**Kick-off: 2x4 stacked SFP cage with press-fit connectors**

Our switch customers need eight hot-swappable optical ports in one block that goes onto a finished board without solder. We stamp and mould board connectors, and will build 100,000 a year. Factory cost should stay under 12 US dollars.

**Fit**
- Eight ports in two rows of four, to INF-8074. Modules are 13.55 x 8.55 mm.
- The front passes through a panel opening of 58.2 x 26 mm and must be grounded to it all round. The panel is 0.8 to 2.6 mm thick, centred 6 mm behind the mouths.
- Depth from mouths to rear: 70 mm at most. Mass: 90 g at most.
- Board 1.57 mm thick or more, with finished plated holes of 0.46 and 1.05 mm, each ±0.05, and plain locating holes of 1.9 mm. The customer's press gives 5 kN through a flat tool.

**Handling**
- A latched module holds against a 90 N pull on its cable.
- Insertion takes 40 N at most, extraction 11.5 N at most.
- A released module is pushed out so that it can't latch again: 11.5 to 22 N on a nominal module, at least 8 N on the shortest.

**Electrical**
- Each circuit carries 1 A at 35 milliohms or less.
- 4.25 Gb/s a port over 100 ohm pairs, within 15%.

**Heat and safety**
- Modules give off 1 W each. The host moves air from front to back at 1.5 m/s, and it should warm by no more than 15 K.
- Holes for air: 4 mm across at most, to keep radiation in.
- Plastics to UL 94 V-0.

**Our limits**
- The moulding shop doesn't run liquid-crystal polymer.
- Our presses deliver single loose pieces, not strips of joined ones.

The designer's answer:

**Four ports in a 58.2 mm opening**

Four ports of 14.0 take 56.0 and leave 2.2 mm for five walls and the grounding. A zinc casting with 0.8 walls needs 4.0, so it doesn't fit. It is also too heavy: the cage has about 21,000 mm² of wall, and 21,000 x 0.8 mm at 6.6 g/cm³ is 111 g. Sheet of 0.4 fits, but leaves 0.1 a side for grounding springs.

I take 0.25 sheet. The port pitch becomes 14.25 and the body 57.25 wide, with 0.475 a side left to the panel. All cage sheets are hard nickel silver with a yield of 550 MPa. It is springy enough for latches and fingers, and its cut edges need no plating, which the cost aim favours over tinned steel.

The cage is a shell (roof and both sides), a floor, a rear cover, three inner walls, four separators and four screens, all from progressive dies. Tabs through slits, folded over, join most of them, so there is no welding. Floor and rear cover also snap over lances in the shell's sides.

**Where the latches can bend**

A latch must give way by about 1.3 mm as the module's post passes. With both rows the same way up, the lower latch would sit in the floor, where the panel edge is only 0.4 mm away. A second latch space with its own closing sheet would cure that, at the price of four more pieces a cage.

So the rows lie belly to belly. Both posts face the middle, and one U-shaped separator, 6.8 high, carries both latch tongues, which bend into its hollow. Each tongue is 5 wide and stands 0.65 into its port. That leaves 8.3 for an 8.55 module, so it always presses on the belly. Its rounded lip can move 1.6 before it meets the floor of its notch.

The post catches in a hole 3.1 wide. The two legs beside it carry 90 N at 90 / (1.9 x 0.25) = 189 MPa. Twelve tabs pass the pulls of both modules to the walls; if they share them evenly, each bears on 0.25 x 0.25 with 240 MPa. An upper module's cable pulls about 21 mm above the board and lifts the rear by 90 x 21 / 52 = 36 N, shared by the rear cover's twelve pins.

**160 circuits in 14 mm of depth**

Each port needs 20 contacts, and the upper row's must come down past the lower row. Long loose contacts pushed into a block would be unsupported over some 20 mm. Instead, flat wafers hold four contacts each, two for each port. Ten wafers at 0.8 pitch serve one column.

Two kinds, A and B, alternate. Tails are 2.5 apart in a wafer, and B is shifted by 1.25. Eight separate columns at 2.5 would lengthen the cage by 8.75, to over 72 mm. Each kind has a tongue at its own height, so it enters only its own slot.

One housing serves each column, and the same mould makes all four. A single block for eight ports would have to be slotted for three walls. The housing's bosses sit in wall windows, staggered so that neighbours can share one wall.

Contacts are blanked on edge from 0.2 phosphor bronze, so a beam bends in the plane of its sheet and its height can taper freely. The longest has 29 mm of run at 0.8 x 0.2, about 16 milliohms at 20% IACS, and a beam of about 8. A bronze of 15% IACS would bring 24 to 32, before the joints. The beams stand 0.24 apart, and a 1.0 card spreads each by 0.38. I expect about 0.5 N a beam; 20 beams with friction of 0.3 then rub with 3 N.

**What our shops ask of wafer and housing**

A lead frame of four joined contacts would be cheaper to load, but our presses deliver loose pieces. Contacts are therefore stamped singly, in eight shapes, and placed four at a time in the wafer mould.

Wafers are 0.76 thick, with skins of 0.28 over the contacts. Liquid-crystal polymer would suit such skins, but we don't run it. Wafers and housing are both V-0 PBT with 30% glass. The housing's mould opens along the ports, with 0.55° of draft; slides form the sides, the pegs and the roof window.

The upper data pairs run face to face in neighbouring wafers. A window leaves most of that stretch bare, because plastic between them would lower their impedance.

**Into the board**

Cage pins and tails are needle eyes that close in their holes: 1.2 wide for 1.05, and 0.60 for 0.46. At an assumed 20 N each, 37 pins and 160 tails need 3.9 kN. The force on the tails goes from the roof through the housing to the wafers' edges. Two pegs on each housing and the longer cage pins enter first. Ribs 0.25 high hold the housing off the board and leave room for the tabs folded under the floor.

**Pushing the module out**

Above and below the card slots, 3.8 mm is free between the roof or floor and the nose. A strip spring with two crossing arms uses the column's width for its length. A module pushed to its stop bends it by 1.7, with an estimated 13 N. At the knee, 6.5 N x 6 mm over 2.85 x 0.3² / 6 gives about 910 MPa, so it is 301 spring steel. The arms taper to spread the stress and to pass each other.

**Panel contact and air**

Thirty-six fingers are lanced from roof, sides and floor. They stand 0.85 proud and are pressed by 0.375 at the sides and 0.45 above and below. With 5.2 mm of length, 0.3 of that gives 3 x 125,000 x 0.25 x 0.3 / (2 x 5.2²) = 520 MPa. The full 0.45 would give 780, over the yield of 550, so they take a set on first fitting. This stays open: before release they must be tapered or made less proud, which the model doesn't show yet.

Air enters each separator's front, passes the housing in two side ducts and leaves through the rear cover. Round vents of 2 mm open the walls, roof and floor.

The latch notches are 5.6 wide and also admit air, 1.6 over the limit for its holes. So a screen closes each separator's hollow behind the tongues. Its ten holes are 2.3 square, 3.1 across the corners, and leave 53 mm² free. Two ears in slits of the separator's edges place it, its long edges press lightly on both sheets of the U, and the walls keep it in.

**Stacking order**

Mould the wafers round their contacts, push ten into each housing until they latch, and press in two springs. Stack sideways: separator, its screen, loaded housing, then the next wall with its separator, and so on. The shell goes over with its sides leaning out 10°, because tabs and bosses would block straight ones; the sides are then closed. Floor and rear cover snap on, and the outer tabs are folded; those between columns are folded before stacking.

**Check against the brief**

- Ports: met, 14.0 x 8.95, eight of them.
- Panel opening: met, body 57.25 x 25.2 in 58.2 x 26. Panel thickness: met, as the fingers' crests stand 5.95 behind the mouths, and flanges and folded tabs begin at 7.75, past the thickest panel's 7.3. Grounding: open until the fingers are reshaped; after any set that remains, to be tested.
- Depth: met, 63.5 over the rear tabs, of 70 allowed.
- Mass: estimated at 75 g, to be weighed.
- Board holes: met in size; over the holes' tolerance the eyes stay 0.09 to 0.20 wider, and the 1.8 pegs enter the 1.9 holes. Board thickness: met, as the eyes are widest 1.35 and 0.8 deep, within 1.57. Seating within 5 kN: to be tested, as 3.9 kN rests on an assumed force. The flat tool bears on the rear cover's lap and the folded roof tabs, 0.25 proud, and must end behind the roof's fingers.
- 90 N pull: not shown yet. The legs' 189 MPa is well under the yield, but most tabs have 0.05 of play in their slits and won't share evenly, so the worst tab's load must be worked out. If the pull flattens the tongue and the module lies away from it, 0.65 - 0.40 = 0.25 of post still engages, just the sheet's thickness. To be tested.
- Insertion and extraction: to be tested; beams and spring add up to about 16 N going in.
- Kick-out: estimated at 12 N nominal and 10 N on the shortest module. The first is close to its limit. To be tested; if it falls short, the spring must be stiffer. Against 3 N of friction it moves a released module by about 1.7 x (12 - 3) / 13 = 1.2 mm; the test must also show that the latch then stays open.
- Resistance at 1 A: 24 milliohms in the metal, about 28 expected with joints; to be measured.
- Data pairs: estimated at 92 to 112 ohms, to be measured, as are loss and crosstalk at 4.25 Gb/s.
- 15 K air rise: missed by the sum, and to be tested. The ducts total 83 mm²; at 1.5 m/s they alone would warm by about 50 K, so the other vents must carry most of the heat. In all, 15 K takes 8 W / (1,206 J/m³K x 1.5 m/s x 15 K) = 295 mm² of free section, but the separators' fronts open only about 120, the screens 4 x 53 = 212, and even with no wall left beside the wafers the ducts would stay under 150. So before release the fronts, screens, ducts, rear vents and the room behind the housings must be opened as far as strength allows, and the buyer asked: can the host move the air three times as fast, for which 295 / 3 = 98 mm² would do? The model still lacks this wider air path.
- Air holes: met. Vents are 2 mm, or 3 x 2 in the separators, and behind the latch notches the screens' holes are 3.1 across. The screens add four pieces a cage.
- V-0: the PBT grade is rated so, but the rating depends on thickness. For the wafers' 0.28 skins it is to be tested, as is their filling.
- Cost: not costed, so 12 dollars isn't shown; the pieces and the placing of 160 loose contacts must be priced before release. Unplated sheet, one housing mould, shared inner walls and no bought parts serve it.

design.py (build123d, millimetres) builds the pieces and their assembly, and ends with product, the parts list, where each made piece names the folder of its shop programs. Its other words: bodies: what moves as one, the first standing still; joins: how the copies of a body hold; order: each copy with the way it comes from, and how far; show: about six seconds of the product at work; stands: false if it is held, hung or bolted down; mounted: what a wall, door or bench holds; part_of: the larger machine; limbs: a latch, tab or flap that bends as part of its piece; yearly: how many are made in a year; spec: the ratings, loads, sizes and flows of such a product.

FILE: design.py
"""x runs from the rear face to the mouths, z from the roof to the board."""
from math import asin, degrees, dist, pi, radians, tan

from build123d import *


# Cage: the ports are SFP cages to INF-8074
T, BEND_R = 0.25, 0.3
PORT_W, PORT_H, PORT_L = 14, 8.95, 48.8
LENGTH, HEIGHT = 63.25, 25.2
PLAY, FIT = 0.05, 0.1  # a side: between faces that locate, and round what only has to go in
PITCH = PORT_W + T
COLUMNS = [(i - 1.5) * PITCH for i in range(4)]
WALLS = [-PITCH, 0, PITCH]
SIDE_Y = 2 * PITCH  # middle of a side wall
FLANGE_Y = SIDE_Y + T
MID_Z = HEIGHT / 2
FLOOR_Z = HEIGHT - T / 2
SHELL_X, FLOOR_X, BACK_X = T + BEND_R, 15.1, LENGTH - PORT_L
RIM_Z = HEIGHT - T - BEND_R  # a side's edge under the floor's bend
SPLAY = 10  # the sides lean out so far until the grid is in

# Vents: (x, z) on the walls, (x, y) in a column of the floor, (y, z) in a column of the rear
VENT_D, VENT_STEP, FLOOR_STEP, REAR_STEP = 2, 9, 3.9, 4.1
WALL_VENTS = [(x + i * VENT_STEP, z) for x, z, count in [
    (11, 20.9, 5), (15.5, 18.5, 4), (6.5, MID_Z, 6), (20, 6.5, 4), (24.5, 2.5, 4)] for i in range(count)]
NEAR_VENT = (6.5, 18.5)  # the far side lacks it
FLOOR_VENTS = [(39.1 + i * VENT_STEP / 2, j * FLOOR_STEP) for i, j in [(-1, -1), (-1, 1), (0, 0), (1, -1), (1, 1)]]
REAR_VENTS = [(i * REAR_STEP, 12 + j * REAR_STEP) for i in (-1, 0, 1) for j in range(-2, 3) if (i + j) % 2]
ROOF_VENTS = [(20 + i * VENT_STEP, y) for i in range(4) for y in (-4, 0, 4)]  # also in the separators
# Air enters a separator's web, passes both sides of the housing, and spreads behind it to the rear vents
WEB_VENT_Y, WEB_VENT_H, PLENUM_L, PLENUM_Z = 5.15, 3, 0.8, (6.5, 21.5)

# Needle-eye pins, for plated holes of 1.05
PIN = dict(length=3.2, width=1.2, neck=0.5, beam=0.26)
FIRST_PIN, PIN_PITCH = 11.5, 8
PIN_X = [LENGTH - FIRST_PIN - i * PIN_PITCH for i in range(5)]
REAR_PIN_Y = [y + i * REAR_STEP for y in COLUMNS for i in (-1, 0, 1)]
SHOULDERS = [(x, 1.7) for x in PIN_X]  # (x, width)
SIDE_SHOULDERS = SHOULDERS[:-1] + [(20.8, 3.8)]

# Tabs, (place, width), and their slits
TAB_L, TAB_R, TAB_LEAD, SLIT_W, RELIEF_D = 1.1, 0.2, 0.25, 0.4, 0.55
FLOOR_TABS = [(23.7, 1.8), (39.7, 1.8), (54.6, 0.9)]
ROOF_TABS = [(10, 3), (32, 3), (54, 3)]
REAR_TABS = [(7.1, 1.8), (19.1, 1.8)]
CORNER_TAB_Z, CORNER_TAB_W = 12.2, 1.6
SIDE_TAB_W = 2
SIDE_TAB_X = {-1: (33.7, 48.2, 60.2), 1: (29.7, 44.2, 57.2)}  # those toward -y, and those toward +y
KEY_SLIT_W = 0.3  # between the shell's fingers, a separator's front tabs end flush in close slits
TAB_BITE = 0.02  # a side: front tabs that stay straight are a press fit, which bonds their seam

# Grounding fingers: the middle line is (along, outward) from the root
FINGER_X, FINGER_W, FINGER_PITCH, FINGER_RELIEF_D = 62.5, 1.3, 3.9, 0.4
FINGER_LINE = [(0, 0), (-0.3, 0), (-5.2, 0.85), (-6, 0.7)]  # pressed 0.55 by the panel, its tip is still outside the port
FINGER_Y = [y + i * FINGER_PITCH for y in COLUMNS for i in (-1, 0, 1)]
FINGER_Z = [MID_Z + (i - 2.5) * FINGER_PITCH for i in range(6)]

# Lances of the sides, and the flanges that snap over them
LANCE_W, LANCE_L, EAR_HOLE_W, EAR_HOLE_L = 1.3, 1.5, 1.7, 1.6
LANCE_LINE = [(0, 0), (-0.3, 0), (-LANCE_L, 0.3)]
FLOOR_LANCE_X, FLOOR_LANCE_Z = (23.6, 40.5, 51.6), 23.2
REAR_LANCE_X, REAR_LANCE_Z = 1.6, (4.9, 18)
FLANGE_END, FLANGE_Z, EAR_Z, EAR_W, EAR_ANGLE = 55.5, 22.4, 20.8, 4.2, 65
LAP, LAP_RELIEF, BEND_SLOT = 4.2, 0.7, 1.3
LAP_SLOT_Y, LAP_SLOT_W = 14.9, 2.3

# Windows for the housings' bosses, (x, z) on each side
WINDOW_L, WINDOW_H = 4, 2.2
WINDOW_X, WINDOW_Z = (6.9, 12.9), (7.9, 4)
WINDOWS = {side: list(zip(WINDOW_X[::-side], WINDOW_Z)) for side in (-1, 1)}

# Separator and latch, for the INF-8074 post of 2.65 x 2.6 x 0.65
DECK = MID_Z - T - PORT_H  # from the middle to a port
PLATE_Z = [MID_Z - DECK + T / 2, MID_Z + DECK - T / 2]
LATCH_ROOT, LATCH_W, LATCH_GAP, LATCH_NOTCH = 48, 5, 0.3, 2.6  # INF-8074 allows a tongue 5.1 wide; the notch's floor stops the lip
LATCH_KNEE, LATCH_RISE = 54, 0.65  # it leaves 8.3 of the port, so it presses on every module
WEB_X, WEB_R, LIP_L = LENGTH - FIT - T / 2, 1.25, 0.25
CATCH_X, HOLE_W, HOLE_POINT, HOLE_R = LENGTH - 2.35, 3.1, 1.2, 0.2
LATCH_SWING = 6  # the rise, the post, and 0.1 to spare

# Screen in a separator's hollow, as the latch notches are too wide for air holes
SCREEN_X, SCREEN_EAR, SCREEN_HOLE, SCREEN_STEP = 40.5, 2, 2.3, 2.7

# Housing, with INF-8074 card slots for 20 contacts
DRAFT = 0.55
HOUSING_X, HOUSING_W = T + PLAY, PORT_W - 2 * PLAY
PEGS, PEG_D, PEG_L, PEG_TIP, PEG_ROOT_R = [(2.15, -5.5), (9.65, 5.5)], 1.8, 3.2, 0.9, 0.2
CHANNELS, CHANNEL_Y, CHANNEL_Z = [(3.7, 7.5), (11.3, BACK_X)], 5.3, 10.5
LEDGE_Z, LEDGE_H = HEIGHT - 0.5, 4.5  # in the front channels, beside the kick-out spring
REBATES, REBATE_Y, REBATE_H = [(HOUSING_X, 3.7, 1), (7.5, 11.3, -1)], 6.15, 0.3
RIB_Y, RIB_L, RIB_W, RIB_H = 3.2, 1.6, 0.4, T
CARD_H = 2.9  # from the separator to a slot's middle: a card's 2.75 and a share of the module's play
CARD_Z = [MID_Z - DECK - CARD_H, MID_Z + DECK + CARD_H]
NOSE_X, NOSE_W, NOSE_IN, NOSE_OUT = 24.4, 11.2, 2.7, 2.25
SLOT_W, SLOT_H, SLOT_L, FUNNEL = 9.4, 1.25, 6, 0.35  # at the slot's floor; draft opens it by 0.1
GROOVE_W, GROOVE_H, LEAD_W, LEAD_L, LEAD_ANGLE = 0.34, 1.35, 0.58, 0.45, 15
TIP_ROOM, TIP_L = 0.15, 3  # the grooves are deeper over the beams' tips, so that the slot's wall stops a card first
THROAT_W, THROAT_H, LAND_H = 8.4, 2.7, 2.5

# Wafers
WAFER_PITCH, WAFER_T, WAFER_X, WAFER_Z = 0.8, 0.76, 11.6, 1.2  # each has a place of its own, so thicknesses don't add up
WAFER_Y = [(i - 4.5) * WAFER_PITCH for i in range(10)]
STACK_W = len(WAFER_Y) * WAFER_PITCH
RAIL_H = 0.6  # B rides on a rail of the housing's roof, and A between the rails
TONGUE_Z, TONGUE_L, TONGUE_H, TONGUE_LEAD = (10.9, 14.3), 5.5, 2.2, 0.2  # of A and B: each fits only its own slot, and leads the beams
FOOT_X, ARM_ROOT, ARM_H, ARM_GAP = 1.3, 10, 0.8, 1
BARB_X, BARB_L, BARB_H, BARB_WINDOW = 2.5, 1.3, 0.45, (2.35, 4)
PINCH_Z, PINCH_D = (12.5, 22.8), 1.2
AIR_X, AIR_H = 9.6, 1  # up to here the first row lies bare: its data pairs run face to face, and air keeps them at 100 ohms

# Contacts, with tails for plated holes of 0.46
CONTACT_T, RUN_R, ROOT_W, ROOT_L = 0.2, 0.6, 0.8, 2
RUN_W = (0.8, 0.8, 0.8, 0.6)  # staggered, the first and last rows make data pairs of about 100 ohms
TAIL = dict(length=2.1, width=0.6, neck=0.28, beam=0.17)
TAIL_X, TAIL_PITCH = 2.15, 2.5
BEAM_Z = 0.85
BEAM = [(16.9, 0.45), (19.8, 0.45), (21.3, 0.12), (21.5, 0.12), (22.45, 0.72),  # (x, from the card's middle); the tip hides in its groove
        (22.32, 0.83), (21.4, 0.42), (19.8, 0.8), (16.9, 1)]
JOG, JOG_X = 0.2, (15.9, 16.7)

# Kick-out spring, with 12 N on a latched module: half of its middle line, (x, y)
SPRING_T, SPRING_R, SPRING_H = 0.3, 1.2, 2.85
SPRING_LINE = [(12.35, 5.05), (14.95, 5.05), (17.35, -1.1), (17.25, -1.8)]
SPRING_TAPER = [(1.1, SPRING_H), (2.2, 1.95), (5.8, 0.6)]  # (from the knee, height)
SPRING_Z = [2.55, HEIGHT - 2.55]
POCKET_H, SEAT_Y = 3, 3.4
SPRING_BARB_Y, SPRING_BARB_W, SPRING_BITE = 3.2, 0.8, 0.1

LIFT = FINGER_LINE[2][1]
LOW = (Align.MIN, Align.CENTER, Align.MIN)
AHEAD = (Align.MIN, Align.CENTER, Align.CENTER)


def strip(line, width, t=T, r=BEND_R):
    """Bent strip along a middle line of (x, z) points, centred on y = 0."""
    with BuildPart() as part:
        with BuildSketch(Plane.XZ):
            with BuildLine():
                FilletPolyline(line, radius=r + t / 2)
            trace(line_width=t)
        extrude(amount=width / 2, both=True)
    return part.part


def eye(length, width, neck, beam):
    """Outline of a needle-eye pin that stands on the origin."""
    with BuildSketch() as sketch:
        Rectangle(neck, length / 2, align=(Align.CENTER, Align.MIN))
        with Locations((0, length / 2)):
            SlotOverall(length, neck, rotation=90)
            Ellipse(width / 2, 0.4 * length)
            Ellipse(width / 2 - beam, 0.29 * length, mode=Mode.SUBTRACT)
    return sketch.sketch


def slit(width):
    """Slit along x for a tab or shoulder, with round reliefs."""
    with BuildSketch() as sketch:
        Rectangle(width + 2 * FIT, SLIT_W)
        with GridLocations(width + 2 * FIT, 0, 2, 1):
            Circle(RELIEF_D / 2)
    return sketch.sketch


def tab(width, folded):
    """Tab that rises along z through one sheet; folded, it lies on that sheet toward +x."""
    with BuildPart() as part:
        if folded:
            add(strip([(0, 0), (0, 1.5 * T), (TAB_L, 1.5 * T)], width, r=TAB_R))
        else:
            Box(T, width, 1.5 * T + TAB_L - (2 - pi / 2) * (TAB_R + T / 2), align=(Align.CENTER, Align.CENTER, Align.MIN))
        end = part.faces().sort_by(Axis.X if folded else Axis.Z)[-1]
        chamfer(end.edges().filter_by(Axis.Y, reverse=True), TAB_LEAD)
    return part.part


def cut_leaves(places, line, width, relief=0):
    """Frees a leaf at each place of the piece in work, and bends it to its line."""
    reach = sum(map(dist, line, line[1:])) + T
    with Locations(places):
        Box(reach, width + 2 * T, T, align=(Align.MAX, Align.CENTER, Align.CENTER), mode=Mode.SUBTRACT)
        if relief:
            with GridLocations(0, width + relief, 1, 2):
                Cylinder(relief / 2, T, mode=Mode.SUBTRACT)
        add(strip(line, width))


def wall_holes(sides):
    """Vents, windows and separator slits of a wall that has a column on these sides."""
    with BuildSketch() as sketch:
        with Locations(WALL_VENTS + [NEAR_VENT] * (1 in sides)):
            Circle(VENT_D / 2)
        for side in sides:
            with Locations(WINDOWS[-side]):
                Rectangle(WINDOW_L, WINDOW_H)
                with Locations([(i * (WINDOW_L - RELIEF_D) / 2, WINDOW_H / 2) for i in (-1, 1)]):
                    Circle(RELIEF_D / 2)
            front = (PLAY, KEY_SLIT_W) if len(sides) == 1 else (PLAY if side == 1 else -TAB_BITE, SLIT_W)
            for x, (play, width) in zip(SIDE_TAB_X[-side], [(PLAY, SLIT_W), (PLAY, SLIT_W), front]):
                with Locations([(x, z) for z in PLATE_Z]):
                    Rectangle(SIDE_TAB_W + 2 * play, width)
    return sketch.sketch


def side_plane(side, splay):
    """Middle of the shell's near (1) or far (-1) side, leaning out about its corner with the roof."""
    return Plane(Pos(0, -side * SIDE_Y, T / 2) * Rot(X=90 + side * splay) * Pos(0, -T / 2))


def make_shell(splay=0):
    near = side_plane(1, splay)
    on_side, out = near.from_local_coords, near.z_dir
    with BuildPart() as shell:
        # half of the roof and one side
        rim = on_side((0, RIM_Z))
        with Locations(Location(((SHELL_X + LENGTH) / 2, 0, 0), (0, 0, 90))):
            add(strip([(0, T / 2), (-SIDE_Y, T / 2), (rim.Y, rim.Z)], LENGTH - SHELL_X))
        with BuildSketch(near):
            for start, end, top in [(SHELL_X, FLOOR_X - FIT, HEIGHT), (FLANGE_END + FIT, LENGTH, HEIGHT - T),
                                    *[(x - w / 2, x + w / 2, HEIGHT) for x, w in SIDE_SHOULDERS]]:
                with Locations((start, RIM_Z)):
                    Rectangle(end - start, top - RIM_Z, align=Align.MIN)
            with Locations([(x, HEIGHT) for x in PIN_X]):
                add(eye(**PIN))
            with Locations((SHELL_X / 2, CORNER_TAB_Z)):
                Rectangle(SHELL_X, CORNER_TAB_W)
        extrude(amount=T / 2, both=True)
        # fingers on the side and the roof, and lances for the floor and the rear cover
        cut_leaves([Plane(on_side((FINGER_X, z)), (1, 0, 0), out) for z in FINGER_Z], FINGER_LINE, FINGER_W, FINGER_RELIEF_D)
        cut_leaves([Plane((FINGER_X, y, T / 2), (1, 0, 0), (0, 0, -1)) for y in FINGER_Y if y < 0],
                   FINGER_LINE, FINGER_W, FINGER_RELIEF_D)
        cut_leaves([Plane(on_side((x, FLOOR_LANCE_Z)), near.y_dir, out) for x in FLOOR_LANCE_X]
                   + [Plane(on_side((REAR_LANCE_X, z)), (-1, 0, 0), out) for z in REAR_LANCE_Z], LANCE_LINE, LANCE_W)
        mirror(about=Plane.XZ)
        for side in (-1, 1):
            with BuildSketch(side_plane(side, splay)):
                add(wall_holes([side]))
            extrude(amount=T, both=True, mode=Mode.SUBTRACT)
        with BuildSketch():
            with Locations([(x, column + y) for column in COLUMNS for x, y in ROOF_VENTS]):
                Circle(VENT_D / 2)
            for x, width in ROOF_TABS:
                with Locations([(x, y) for y in WALLS]):
                    add(slit(width))
        extrude(amount=T, mode=Mode.SUBTRACT)
    return shell.part


def make_floor():
    with BuildPart() as floor:
        # half of the plate and one flange
        with Locations(Location(((FLOOR_X + FLANGE_END) / 2, 0, 0), (0, 0, 90))):
            add(strip([(0, FLOOR_Z), (-FLANGE_Y, FLOOR_Z), (-FLANGE_Y, FLANGE_Z)], FLANGE_END - FLOOR_X))
        with Locations((FLANGE_END, 0, FLOOR_Z)):
            Box(LENGTH - FLANGE_END, SIDE_Y + T / 2, T, align=(Align.MIN, Align.MAX, Align.CENTER))
        with Locations((FLANGE_END, -SIDE_Y - T / 2, FLOOR_Z)):  # bend relief
            Box(2 * T, 4 * T, T, align=AHEAD, mode=Mode.SUBTRACT)
        with BuildSketch(Plane.XZ.offset(FLANGE_Y)):
            with Locations([(x, FLANGE_Z) for x in FLOOR_LANCE_X]):
                Trapezoid(EAR_W, FLANGE_Z - EAR_Z, EAR_ANGLE, rotation=180, align=(Align.CENTER, Align.MIN))
        extrude(amount=T / 2, both=True)
        with Locations([(x, -FLANGE_Y, FLOOR_LANCE_Z) for x in FLOOR_LANCE_X]):
            Box(EAR_HOLE_W, T, EAR_HOLE_L, align=(Align.CENTER, Align.CENTER, Align.MAX), mode=Mode.SUBTRACT)
        for x, width in SIDE_SHOULDERS:  # slots through the bend
            with Locations((x, -FLANGE_Y, FLOOR_Z)):
                Box(width + 2 * T, BEND_SLOT, BEND_SLOT, mode=Mode.SUBTRACT)
        cut_leaves([(FINGER_X, y, FLOOR_Z) for y in FINGER_Y if y < 0], FINGER_LINE, FINGER_W, FINGER_RELIEF_D)
        mirror(about=Plane.XZ)
        with BuildSketch(Plane.XY.offset(HEIGHT)):
            with Locations([(x, column + y) for column in COLUMNS for x, y in FLOOR_VENTS]):
                Circle(VENT_D / 2)
            for x, width in SHOULDERS + FLOOR_TABS:
                with Locations([(x, y) for y in WALLS]):
                    add(slit(width))
        extrude(amount=-T, mode=Mode.SUBTRACT)
    return floor.part


def make_rear_cover():
    with BuildPart() as cover:
        with Locations(Location((0, 0, (HEIGHT + LAP_RELIEF) / 2), (-90, 0, 0))):
            add(strip([(LAP, -FLANGE_Y), (T / 2, -FLANGE_Y), (T / 2, FLANGE_Y), (LAP, FLANGE_Y)], HEIGHT - LAP_RELIEF))
        add(strip([(T / 2, LAP_RELIEF), (T / 2, -T / 2), (LAP, -T / 2)], 2 * (FLANGE_Y - LAP_RELIEF)))  # lap on the roof
        with BuildSketch(Plane.YZ):
            with Locations([(y, HEIGHT) for y in REAR_PIN_Y]):
                add(eye(**PIN))
        extrude(amount=T)
        with BuildSketch(Plane.YZ):
            with Locations([(column + y, z) for column in COLUMNS for y, z in REAR_VENTS]):
                Circle(VENT_D / 2)
            for z, width in REAR_TABS:
                with Locations([(y, z) for y in WALLS]):
                    add(slit(width), rotation=90)
        extrude(amount=T, mode=Mode.SUBTRACT)
        with Locations([(T / 2, y, CORNER_TAB_Z) for y in (-FLANGE_Y, FLANGE_Y)]):
            Box(BEND_SLOT, BEND_SLOT, CORNER_TAB_W + 2 * FIT, mode=Mode.SUBTRACT)
        with Locations([(T / 2, y, -T / 2) for y in (-LAP_SLOT_Y, LAP_SLOT_Y)]):
            Box(BEND_SLOT, LAP_SLOT_W, BEND_SLOT, mode=Mode.SUBTRACT)
        with Locations([(REAR_LANCE_X, y, z) for y in (-FLANGE_Y, FLANGE_Y) for z in REAR_LANCE_Z]):
            Box(EAR_HOLE_L, T, EAR_HOLE_W, align=AHEAD, mode=Mode.SUBTRACT)
    return cover.part


def make_inner_wall(folded=True):
    with BuildPart() as wall:
        with BuildSketch(Plane.XZ):
            with Locations((T, T)):
                Rectangle(LENGTH - T, HEIGHT - 2 * T, align=Align.MIN)
            with Locations((T, HEIGHT - T)):
                Rectangle(FLOOR_X - FIT - T, T, align=Align.MIN)
            for x, width in SHOULDERS:
                with Locations((x, FLOOR_Z)):
                    Rectangle(width, T)
            with Locations([(x, HEIGHT) for x in PIN_X]):
                add(eye(**PIN))
            add(wall_holes([-1, 1]), mode=Mode.SUBTRACT)
        extrude(amount=T / 2, both=True)
        for origin, way, width in ([((x, 0, HEIGHT - T), (0, 0, 1), w) for x, w in FLOOR_TABS]
                                   + [((x, 0, T), (0, 0, -1), w) for x, w in ROOF_TABS]
                                   + [((T, 0, z), (-1, 0, 0), w) for z, w in REAR_TABS]):
            with Locations(Plane(origin, (0, -1, 0), way)):
                add(tab(width, folded))
    return wall.part

def make_separator(outer=0, folded=True):
    """U between two ports. Its tabs are folded behind the wall on its near side, and on the shell; the next wall is pressed on."""
    z, half, reach, bend = PLATE_Z[0], HOLE_W / 2, WEB_X - LATCH_KNEE, WEB_R + T / 2
    tilt = degrees(asin(LATCH_RISE / (reach - bend)))
    lip = [Vector(LATCH_KNEE, z) + Vector(reach, up).rotate(Axis.Z, -tilt) for up in (0, bend + LIP_L)]
    with BuildPart() as separator:
        add(strip([(BACK_X + 2 * FIT, z), (WEB_X, z), (WEB_X, MID_Z)], PORT_W, r=WEB_R))
        with Locations((LATCH_ROOT, 0, z - T / 2)):  # frees the latch tongue
            Box(LENGTH - LATCH_ROOT, LATCH_W + 2 * LATCH_GAP, LATCH_NOTCH, align=LOW, mode=Mode.SUBTRACT)
        add(strip([(LATCH_ROOT, z), (LATCH_KNEE, z), *lip], LATCH_W, r=WEB_R))
        with BuildSketch(Plane.XY.offset(z)) as holes:
            with Locations((CATCH_X, 0)):  # hole for the module's post
                Polygon((0, -half), (0, half), (-HOLE_W, half), (-HOLE_W - HOLE_POINT, 0), (-HOLE_W, -half), align=None)
            fillet(holes.vertices(), HOLE_R)
            with Locations([(x, y) for x, y in ROOF_VENTS if x < SIDE_TAB_X[1][1]]):
                Circle(VENT_D / 2)
            with Locations([(x, side * PORT_W / 2) for side in (-1, 1) for x in SIDE_TAB_X[-side][::2]]):
                Rectangle(SIDE_TAB_W + 2 * T, 2 * (TAB_L + T))  # room for the neighbours' tabs
            with Locations((SCREEN_X, HOUSING_W / 2 - SCREEN_EAR)):  # slit for the screen's ear, open at the far edge
                Rectangle(SLIT_W, 2 * SCREEN_EAR, align=(Align.CENTER, Align.MIN))
        extrude(amount=LATCH_RISE + T, both=True, mode=Mode.SUBTRACT)
        mirror(about=Plane.XY.offset(MID_Z))
        with BuildSketch(Plane.YZ.offset(WEB_X)):
            with Locations([(y, MID_Z) for y in (-WEB_VENT_Y, WEB_VENT_Y)]):
                SlotOverall(WEB_VENT_H, VENT_D, rotation=90)
        extrude(amount=T, both=True, mode=Mode.SUBTRACT)
        for side in (-1, 1):
            rear, middle, front = SIDE_TAB_X[side]
            second, flush, ways = (middle, front, (1, 1)) if side == outer else (front, middle, (1, -1))
            with Locations([Plane((x, side * PORT_W / 2, z), (0, 0, way), (0, side, 0))
                            for x in (rear, second) for z, way in zip(PLATE_Z, ways)]):
                add(tab(SIDE_TAB_W, folded and side in (-1, outer)))
            with Locations([(flush, side * PITCH / 2, z) for z in PLATE_Z]):
                Box(SIDE_TAB_W, T, T)
    return separator.part


def make_near_separator():
    return make_separator(-1)


def make_far_separator():
    return make_separator(1)


def make_screen():
    """Plate across a separator's hollow, behind the latches. It enters from the far side, ears last."""
    with BuildPart() as screen:
        with BuildSketch(Plane.YZ.offset(SCREEN_X)):
            with Locations((0, MID_Z)):
                Rectangle(HOUSING_W, 2 * (DECK - T + TAB_BITE))
            with Locations((HOUSING_W / 2, MID_Z)):
                Rectangle(SCREEN_EAR, 2 * (DECK - PLAY), align=(Align.MAX, Align.CENTER))
            with Locations((0, MID_Z)):
                with GridLocations(SCREEN_STEP, SCREEN_STEP, 5, 2):
                    RectangleRounded(SCREEN_HOLE, SCREEN_HOLE, HOLE_R, mode=Mode.SUBTRACT)
        extrude(amount=T / 2, both=True)
    return screen.part


def taper(depth):
    """What draft adds to a width over this depth."""
    return 2 * depth * tan(radians(DRAFT))

def make_housing():
    slot_end = NOSE_X - SLOT_L
    grooves = [(y - way * JOG, z, way) for y in WAFER_Y for z in CARD_Z for way in (-1, 1)]
    slots = [(y, TONGUE_Z[i % 2]) for i, y in enumerate(WAFER_Y)]
    with BuildPart() as housing:
        with Locations((HOUSING_X, 0, T)):
            Box(BACK_X - HOUSING_X, HOUSING_W, HEIGHT - T, align=LOW)
        chamfer(housing.edges().filter_by(Axis.X).group_by(Axis.Z)[0], BEND_R)
        with BuildSketch(Plane.YZ.offset(BACK_X)):
            with Locations([(0, z + way * (NOSE_IN - NOSE_OUT) / 2) for z, way in zip(CARD_Z, (1, -1))]):
                Rectangle(NOSE_W, NOSE_IN + NOSE_OUT)
        extrude(amount=NOSE_X - BACK_X, taper=DRAFT)
        # room for the wafers, with undrafted lands that hold them in line at their tails
        depth = WAFER_X - HOUSING_X
        with BuildSketch(Plane.YZ.offset(HOUSING_X)):
            with Locations((0, HEIGHT - LAND_H)):
                Rectangle(STACK_W + taper(depth), HEIGHT - LAND_H - WAFER_Z + taper(depth) / 2, align=(Align.CENTER, Align.MAX))
        extrude(amount=depth, taper=DRAFT, mode=Mode.SUBTRACT)
        with Locations((HOUSING_X, 0, MID_Z)):
            Box(depth, STACK_W, HEIGHT, align=LOW, mode=Mode.SUBTRACT)
        # rails and slots that place each wafer, a window for their barbs, throats for the beams
        with BuildSketch(Plane.YZ.offset(WAFER_X)):
            with Locations([(y, WAFER_Z) for y in WAFER_Y[1::2]]):
                Rectangle(WAFER_PITCH, 2 * RAIL_H)
        extrude(amount=dist((0, 0), (depth, taper(depth) / 2)), dir=(-depth, 0, -taper(depth) / 2))
        with BuildSketch(Plane.YZ.offset(WAFER_X)):
            with Locations(slots):
                Rectangle(WAFER_PITCH, TONGUE_H + 2 * PLAY)
        extrude(amount=BACK_X - WAFER_X, mode=Mode.SUBTRACT)
        with BuildSketch(Plane.YZ.offset(WAFER_X)):
            with Locations(slots):
                Rectangle(WAFER_PITCH + 2 * TONGUE_LEAD, TONGUE_H + 2 * PLAY + 2 * TONGUE_LEAD)
        extrude(amount=TONGUE_LEAD, taper=45, mode=Mode.SUBTRACT)
        with Locations((BARB_WINDOW[0], 0, T)):
            Box(BARB_WINDOW[1] - BARB_WINDOW[0], STACK_W + taper(depth), WAFER_Z + RAIL_H, align=LOW, mode=Mode.SUBTRACT)
        depth = slot_end - HOUSING_X
        with BuildSketch(Plane.YZ.offset(HOUSING_X)):
            with Locations([(0, z) for z in CARD_Z]):
                Rectangle(THROAT_W + taper(depth), THROAT_H + taper(depth))
        extrude(amount=depth, taper=DRAFT, mode=Mode.SUBTRACT)
        # card slots with their contact grooves, lead-ins for the beams, and funnels for the cards
        mouth = Plane((NOSE_X, 0, 0), (0, 1, 0), (-1, 0, 0))
        with BuildSketch(mouth):
            with Locations([(0, -z) for z in CARD_Z]):
                Rectangle(SLOT_W + taper(SLOT_L), SLOT_H + taper(SLOT_L))
            with Locations([(y, -z - way * GROOVE_H / 2) for y, z, way in grooves]):
                Rectangle(GROOVE_W + taper(SLOT_L), GROOVE_H + taper(SLOT_L))
        extrude(amount=SLOT_L, taper=DRAFT, mode=Mode.SUBTRACT)
        with BuildSketch(mouth):
            with Locations([(y, -z - way * GROOVE_H) for y, z, way in grooves]):
                Rectangle(GROOVE_W + taper(TIP_L), 2 * TIP_ROOM + taper(SLOT_L))
        extrude(amount=TIP_L, taper=DRAFT, mode=Mode.SUBTRACT)
        with BuildSketch(Plane.YZ.offset(slot_end)):
            with Locations([(y, z + way * THROAT_H / 4) for y, z, way in grooves]):
                Rectangle(LEAD_W, THROAT_H / 2 - FIT)
        extrude(amount=LEAD_L, taper=LEAD_ANGLE, mode=Mode.SUBTRACT)
        with BuildSketch(mouth):
            with Locations([(0, -z) for z in CARD_Z]):
                Rectangle(SLOT_W + 2 * FUNNEL, SLOT_H + 2 * FUNNEL)
        extrude(amount=FUNNEL, taper=45, mode=Mode.SUBTRACT)
        # pockets for the kick-out springs, open between two seats so that a spring's back can bow
        for x, y in ((SPRING_LINE[0][0] - SPRING_T / 2, CHANNEL_Y), (WAFER_X, SEAT_Y)):
            with Locations([(x, 0, z) for z in SPRING_Z]):
                Box(BACK_X - x, 2 * y, POCKET_H, align=AHEAD, mode=Mode.SUBTRACT)
        # air ducts from the separator's hollow, and the room behind the housing
        with Locations([(HOUSING_X, side * HOUSING_W / 2, MID_Z) for side in (-1, 1)]):
            Box(BACK_X, HOUSING_W - 2 * CHANNEL_Y, 2 * (DECK - T), align=AHEAD, mode=Mode.SUBTRACT)
        with Locations((HOUSING_X, 0, PLENUM_Z[0])):
            Box(PLENUM_L, HOUSING_W, PLENUM_Z[1] - PLENUM_Z[0], align=LOW, mode=Mode.SUBTRACT)
        # side channels, rebates, and bosses for the walls' windows
        for start, end in CHANNELS:
            with Locations([(start, side * HOUSING_W / 2, CHANNEL_Z) for side in (-1, 1)]):
                Box(end - start, HOUSING_W - 2 * CHANNEL_Y, HEIGHT, align=LOW, mode=Mode.SUBTRACT)
        with Locations([(CHANNELS[1][0], side * (CHANNEL_Y + REBATE_Y) / 2, LEDGE_Z) for side in (-1, 1)]):
            Box(BACK_X - CHANNELS[1][0], REBATE_Y - CHANNEL_Y, LEDGE_H, align=(Align.MIN, Align.CENTER, Align.MAX))
        for start, end, side in REBATES:
            with Locations((start, side * HOUSING_W / 2, HEIGHT - REBATE_H)):
                Box(end - start, HOUSING_W - 2 * REBATE_Y, REBATE_H, align=LOW, mode=Mode.SUBTRACT)
        for side, windows in WINDOWS.items():
            for x, z in windows:
                start = x - WINDOW_L / 2 + FIT
                with Locations((start, side * HOUSING_W / 2, z)):
                    Box(min(WINDOW_L - 2 * FIT, BACK_X - start), 2 * (T + PLAY), WINDOW_H - 2 * FIT, align=AHEAD)
        # toward the board: stand-off ribs, and pegs for holes of 1.9
        with Locations([(BACK_X - RIB_L, y, HEIGHT) for y in (-RIB_Y, RIB_Y)]):
            Box(RIB_L, RIB_W, RIB_H, align=LOW)
        with Locations([(x, y, HEIGHT) for x, y in PEGS]):
            Cylinder(PEG_D / 2, PEG_L, align=(Align.CENTER, Align.CENTER, Align.MIN))
        fillet(housing.edges().filter_by(GeomType.CIRCLE).filter_by_position(Axis.Z, HEIGHT - FIT, HEIGHT + FIT), PEG_ROOT_R)
        chamfer(housing.edges().group_by(Axis.Z)[-1], PEG_TIP, PEG_TIP / 2)
        fillet(housing.edges().group_by(Axis.Z)[-1], PEG_TIP / 2)
    return housing.part


def run_x(kind, row):
    """Where a contact runs toward the board, in line with its tail."""
    return TAIL_X + (row + kind / 2) * TAIL_PITCH


def jog_strip(way):
    """The contacts' strip, with the jog that sets the two rows of a slot 0.4 apart."""
    line = [(0, 0), (JOG_X[0], 0), (JOG_X[1], -way * JOG), (NOSE_X, -way * JOG)]
    return strip(line, 4 * HEIGHT, CONTACT_T, 3 * CONTACT_T).rotate(Axis.X, -90)


def contact(kind, row):
    """Contact of wafer A (kind 0) or B (1); row 0 lies next to the roof and has the rearmost tail."""
    x, card, way = run_x(kind, row), CARD_Z[row // 2], (-1, 1)[row % 2]
    z = card + way * BEAM_Z
    with BuildPart() as part:
        with BuildSketch(Plane.XZ):
            for end, width in ((HEIGHT, RUN_W[row]), (z + ROOT_L, ROOT_W)):  # a beam's root keeps its width round the corner
                with BuildLine():
                    FilletPolyline((x, end), (x, z), (WAFER_X, z), radius=RUN_R)
                trace(line_width=width)
            with Locations((x, HEIGHT)):
                add(eye(**TAIL))
            beam = [(WAFER_X, BEAM_Z - ROOT_W / 2), *BEAM, (WAFER_X, BEAM_Z + ROOT_W / 2)]
            Polygon([(u, card + way * v) for u, v in beam][::way], align=None)
        extrude(amount=WAFER_T / 2, both=True)
        add(jog_strip(way), mode=Mode.INTERSECT)
    return part.part


def make_contact_a1(): return contact(0, 0)
def make_contact_a2(): return contact(0, 1)
def make_contact_a3(): return contact(0, 2)
def make_contact_a4(): return contact(0, 3)
def make_contact_b1(): return contact(1, 0)
def make_contact_b2(): return contact(1, 1)
def make_contact_b3(): return contact(1, 2)
def make_contact_b4(): return contact(1, 3)


def wafer(kind):
    edge, corner = WAFER_Z + kind * RAIL_H, run_x(kind, 0) + RUN_R
    with BuildPart() as part:
        with BuildSketch(Plane.XZ) as outline:
            with Locations((HOUSING_X, edge)):
                Rectangle(WAFER_X - HOUSING_X, HEIGHT - edge, align=Align.MIN)
            with Locations((WAFER_X, TONGUE_Z[kind])):
                Rectangle(TONGUE_L, TONGUE_H, align=(Align.MIN, Align.CENTER))
            chamfer(outline.vertices().group_by(Axis.X)[-1], TONGUE_LEAD)
            with Locations((FOOT_X, edge)):  # the rear foot bears the press-in on the housing's drafted roof
                Rectangle(FOOT_X - HOUSING_X, taper(WAFER_X - FOOT_X) / 2, align=Align.MAX)
                Rectangle(ARM_GAP, ARM_H + ARM_GAP / 2, align=Align.MIN, mode=Mode.SUBTRACT)
            with Locations(((FOOT_X + ARM_ROOT) / 2, edge + ARM_H + ARM_GAP / 2)):  # frees the latch arm
                SlotOverall(ARM_ROOT - FOOT_X, ARM_GAP, mode=Mode.SUBTRACT)
            with Locations((BARB_X, edge)):
                Polygon((0, 0), (0, -BARB_H), (BARB_L / 4, -BARB_H), (BARB_L, 0), align=None)
            with Locations((HOUSING_X, PLENUM_Z[0])):
                Rectangle(PLENUM_L, PLENUM_Z[1] - PLENUM_Z[0], align=Align.MIN, mode=Mode.SUBTRACT)
            with Locations((corner, CARD_Z[0] - BEAM_Z)):
                Rectangle(AIR_X - corner, AIR_H, align=(Align.MIN, Align.CENTER), mode=Mode.SUBTRACT)
            with Locations([(run_x(kind, row), z) for z, rows in zip(PINCH_Z, (2, 3)) for row in range(rows)]):
                Circle(PINCH_D / 2, mode=Mode.SUBTRACT)  # where the mould's pins steady the long contacts
        extrude(amount=WAFER_T / 2, both=True)
        for row in range(4):
            add(contact(kind, row), mode=Mode.SUBTRACT)
    return part.part


def make_wafer_a(): return wafer(0)
def make_wafer_b(): return wafer(1)


def spring_arm():
    """Half of the back and one arm, which tapers so that it is evenly stressed and passes the other arm."""
    knee, crest = (Vector(x, 0, y) for x, y in SPRING_LINE[1:3])
    cut = [(u, h - SPRING_H / 2) for u, h in SPRING_TAPER]
    end = 2 * cut[-1][0]
    with BuildPart() as arm:
        add(strip([(SPRING_LINE[0][0], 0), *SPRING_LINE], SPRING_H, SPRING_T, SPRING_R))
        with BuildSketch(Plane(knee, crest - knee, (crest - knee).cross(Vector(0, 1, 0)))):
            Polygon(*cut, (end, cut[-1][1]), (end, SPRING_H / 2), align=None)
        extrude(amount=SPRING_R, both=True, mode=Mode.SUBTRACT)
    return arm.part


def make_kick_out_spring():
    with BuildPart() as spring:
        with Locations(Rotation(-90, 0, 0), Rotation(90, 0, 0)):
            add(spring_arm())
        with BuildSketch(Plane.YZ.offset(SPRING_LINE[0][0])):
            with GridLocations(2 * SPRING_BARB_Y, 0, 2, 1):
                RectangleRounded(SPRING_BARB_W, POCKET_H + 2 * SPRING_BITE, SPRING_T / 2)
        extrude(amount=SPRING_T / 2, both=True)
    return spring.part


def at(y=0, z=0):
    return Location((0, y, LIFT + z))


if __name__ == "__main__":
    wall, separator, screen = make_inner_wall(), make_separator(), make_screen()
    housing, spring = make_housing(), make_kick_out_spring()
    wafer_a, a1, a2, a3, a4 = make_wafer_a(), make_contact_a1(), make_contact_a2(), make_contact_a3(), make_contact_a4()
    wafer_b, b1, b2, b3, b4 = make_wafer_b(), make_contact_b1(), make_contact_b2(), make_contact_b3(), make_contact_b4()
    places_a, places_b = ([at(column + y) for column in COLUMNS for y in WAFER_Y[kind::2]] for kind in (0, 1))
    assembly = Compound(children=[
        at() * make_shell(),  # Shell-1
        at() * make_floor(),  # Floor-1
        at() * make_rear_cover(),  # Rear cover-1
        *[at(y) * wall for y in WALLS],  # Inner wall
        at(COLUMNS[0]) * make_near_separator(),  # Near separator-1
        *[at(y) * separator for y in COLUMNS[1:3]],  # Separator
        at(COLUMNS[3]) * make_far_separator(),  # Far separator-1
        *[at(y) * screen for y in COLUMNS],  # Screen
        *[at(y) * housing for y in COLUMNS],  # Housing
        *[at(y, z) * spring for y in COLUMNS for z in SPRING_Z],  # Kick-out spring
        *[place * wafer_a for place in places_a],  # Wafer A
        *[place * wafer_b for place in places_b],  # Wafer B
        *[place * a1 for place in places_a],  # Contact A1
        *[place * a2 for place in places_a],  # Contact A2
        *[place * a3 for place in places_a],  # Contact A3
        *[place * a4 for place in places_a],  # Contact A4
        *[place * b1 for place in places_b],  # Contact B1
        *[place * b2 for place in places_b],  # Contact B2
        *[place * b3 for place in places_b],  # Contact B3
        *[place * b4 for place in places_b],  # Contact B4
    ])

CAGE = {"material": "nickel silver", "finish": "nickel silver"}  # C77000, rolled hard to a yield of 550 MPa
PLASTIC = {"material": "PBT-GF30 V0", "finish": "#262b30 plastic"}
# Tin on the tails, gold on the beams. A wafer's four contacts are stamped singly, not as one lead frame
BRONZE = {"material": "phosphor bronze", "finish": "tin"}  # C51100 (CuSn4) in spring temper, 20% IACS, for 35 milliohms at most
SEPARATORS = ["Near separator-1", "Separator-1", "Separator-2", "Far separator-1"]
INNER = [f"Inner wall-{n}" for n in (1, 2, 3)]
WAFERS = [[(kind, 5 * column + n) for n in range(1, 6) for kind in "AB"] for column in range(4)]
CONTACTS = [f"Contact {kind}{row}-{n}" for kind, n in sum(WAFERS, []) for row in (1, 2, 3, 4)]
LATCHES = [{"name": f"{port} latch {n}", "of": copy, "at": [LATCH_ROOT, 0, z], "axis": [0, way, 0], "range": [0, LATCH_SWING],
            "box": [[LATCH_ROOT, -LATCH_W / 2 - FIT, z - 1.1], [LENGTH, LATCH_W / 2 + FIT, z + 1.1]]}
           for port, z, way in zip(("upper", "lower"), PLATE_Z, (-1, 1)) for n, copy in enumerate(SEPARATORS, 1)]


def piece(name, stuff, **more):
    return {name: {"folder": name.lower().replace(" ", "_").replace("-", "_"), **stuff, **more}}


def column_steps(column):
    """Stacks a column on the grid: its separator, with the tabs already folded behind its wall, its screen, and its loaded housing."""
    steps = [{"put": [f"Housing-{column + 1}"]}]
    for kind, n in WAFERS[column]:
        moulding = [{"put": [f"Contact {kind}{row}-{n}" for row in (1, 2, 3, 4)]},
                    {"put": [f"Wafer {kind}-{n}"], "from": [-1, 0, 0], "travel": 14}]
        steps += [{"group": f"wafer {kind}{n}", "steps": moulding}, {"put": [f"@wafer {kind}{n}"], "from": [-1, 0, 0], "travel": 25}]
    steps += [{"put": [f"Kick-out spring-{2 * column + n}" for n in (1, 2)], "from": [1, 0, 0], "travel": 13}]
    way, divider = {"from": [0, 1, 0], "travel": 16}, [{"put": [SEPARATORS[0]]}]
    if column:
        staked = [{"put": [INNER[column - 1]]}, {"put": [SEPARATORS[column]], **way}]
        divider = [{"group": f"divider {column}", "steps": staked}, {"put": [f"@divider {column}"], **way}]
    divider += [{"put": [f"Screen-{column + 1}"], **way}]
    return divider + [{"group": f"connector {column + 1}", "steps": steps}, {"put": [f"@connector {column + 1}"], **way}]

product = {
    "name": "2x4 stacked SFP cage with press-fit connectors",
    "yearly": 100000,
    "part_of": "network switch",
    "stands": False,
    "mounted": ["Shell-1", "Rear cover-1", *INNER, *CONTACTS],  # their pins and tails are pressed into the board
    "pieces": {
        **piece("Shell", CAGE, set=True), **piece("Floor", CAGE, flexible=True), **piece("Rear cover", CAGE, flexible=True),
        **piece("Inner wall", CAGE, set=True), **piece("Separator", CAGE, set=True),
        **piece("Near separator", CAGE, set=True), **piece("Far separator", CAGE, set=True), **piece("Screen", CAGE),
        **piece("Housing", PLASTIC), **piece("Wafer A", PLASTIC), **piece("Wafer B", PLASTIC),
        **piece("Kick-out spring", {"material": "stainless spring steel 301", "finish": "stainless steel"}, flexible=True),
        **{name: entry for kind in "AB" for row in (1, 2, 3, 4) for name, entry in piece(f"Contact {kind}{row}", BRONZE).items()},
    },
    "bodies": {"cage": ["Shell-1"]},
    "joins": [
        ["Floor-1", "Shell-1", "snap"], ["Rear cover-1", "Shell-1", "snap"],
        # tabs go through slits and are folded over, not upset
        ["Near separator-1", "Shell-1", "stake"], ["Far separator-1", "Shell-1", "stake"],
        *[[separator, wall, "stake"] for separator, wall in zip(SEPARATORS[1:], INNER)],
        *[[copy, sheet, "stake"] for copy in INNER for sheet in ("Shell-1", "Floor-1", "Rear cover-1")],
        *[[separator, wall, "press"] for separator, wall in zip(SEPARATORS, INNER)],
        *[[f"Screen-{n}", separator, "press"] for n, separator in enumerate(SEPARATORS, 1)],
        *[[f"Kick-out spring-{n + 1}", f"Housing-{n // 2 + 1}", "press"] for n in range(8)],
        *[[f"Wafer {kind}-{n}", f"Housing-{column + 1}", "snap"] for column in range(4) for kind, n in WAFERS[column]],
        *[[f"Wafer {kind}-{n}", f"Contact {kind}{row}-{n}", "overmould"] for kind, n in sum(WAFERS, []) for row in (1, 2, 3, 4)],
    ],
    "limbs": LATCHES,
    "order": [
        {"group": "grid", "steps": [step for column in range(4) for step in column_steps(column)]},
        {"put": ["@grid"]},
        {"put": ["Shell-1"], "from": [0, 0, -1], "travel": 32},  # its sides are then closed over the tabs and bosses
        {"put": ["Floor-1"], "from": [0, 0, 1], "travel": 10},
        {"put": ["Rear cover-1"], "from": [-1, 0, 0], "travel": 8},
    ],
    "show": [{"move": {latch["name"]: angle for latch in row}, "seconds": 1.5}
             for row in (LATCHES[:4], LATCHES[4:]) for angle in (LATCH_SWING, 0)],
    "spec": {"size": [LENGTH, 59, None], "mates": [["Shell-1", "SFP cage"]],
             "amps": {"Contact A1-3": 1},
             "air": {"in": [1, 0, 0], "watts": 8, "rise": 15},  # the heat is that of eight modules, which also fill the ports
             "loads": [{"on": "Separator-1", "newtons": 90, "way": [1, 0, 0], "at": [CATCH_X, COLUMNS[1], LIFT + PLATE_Z[0] - LATCH_RISE]}]},
}
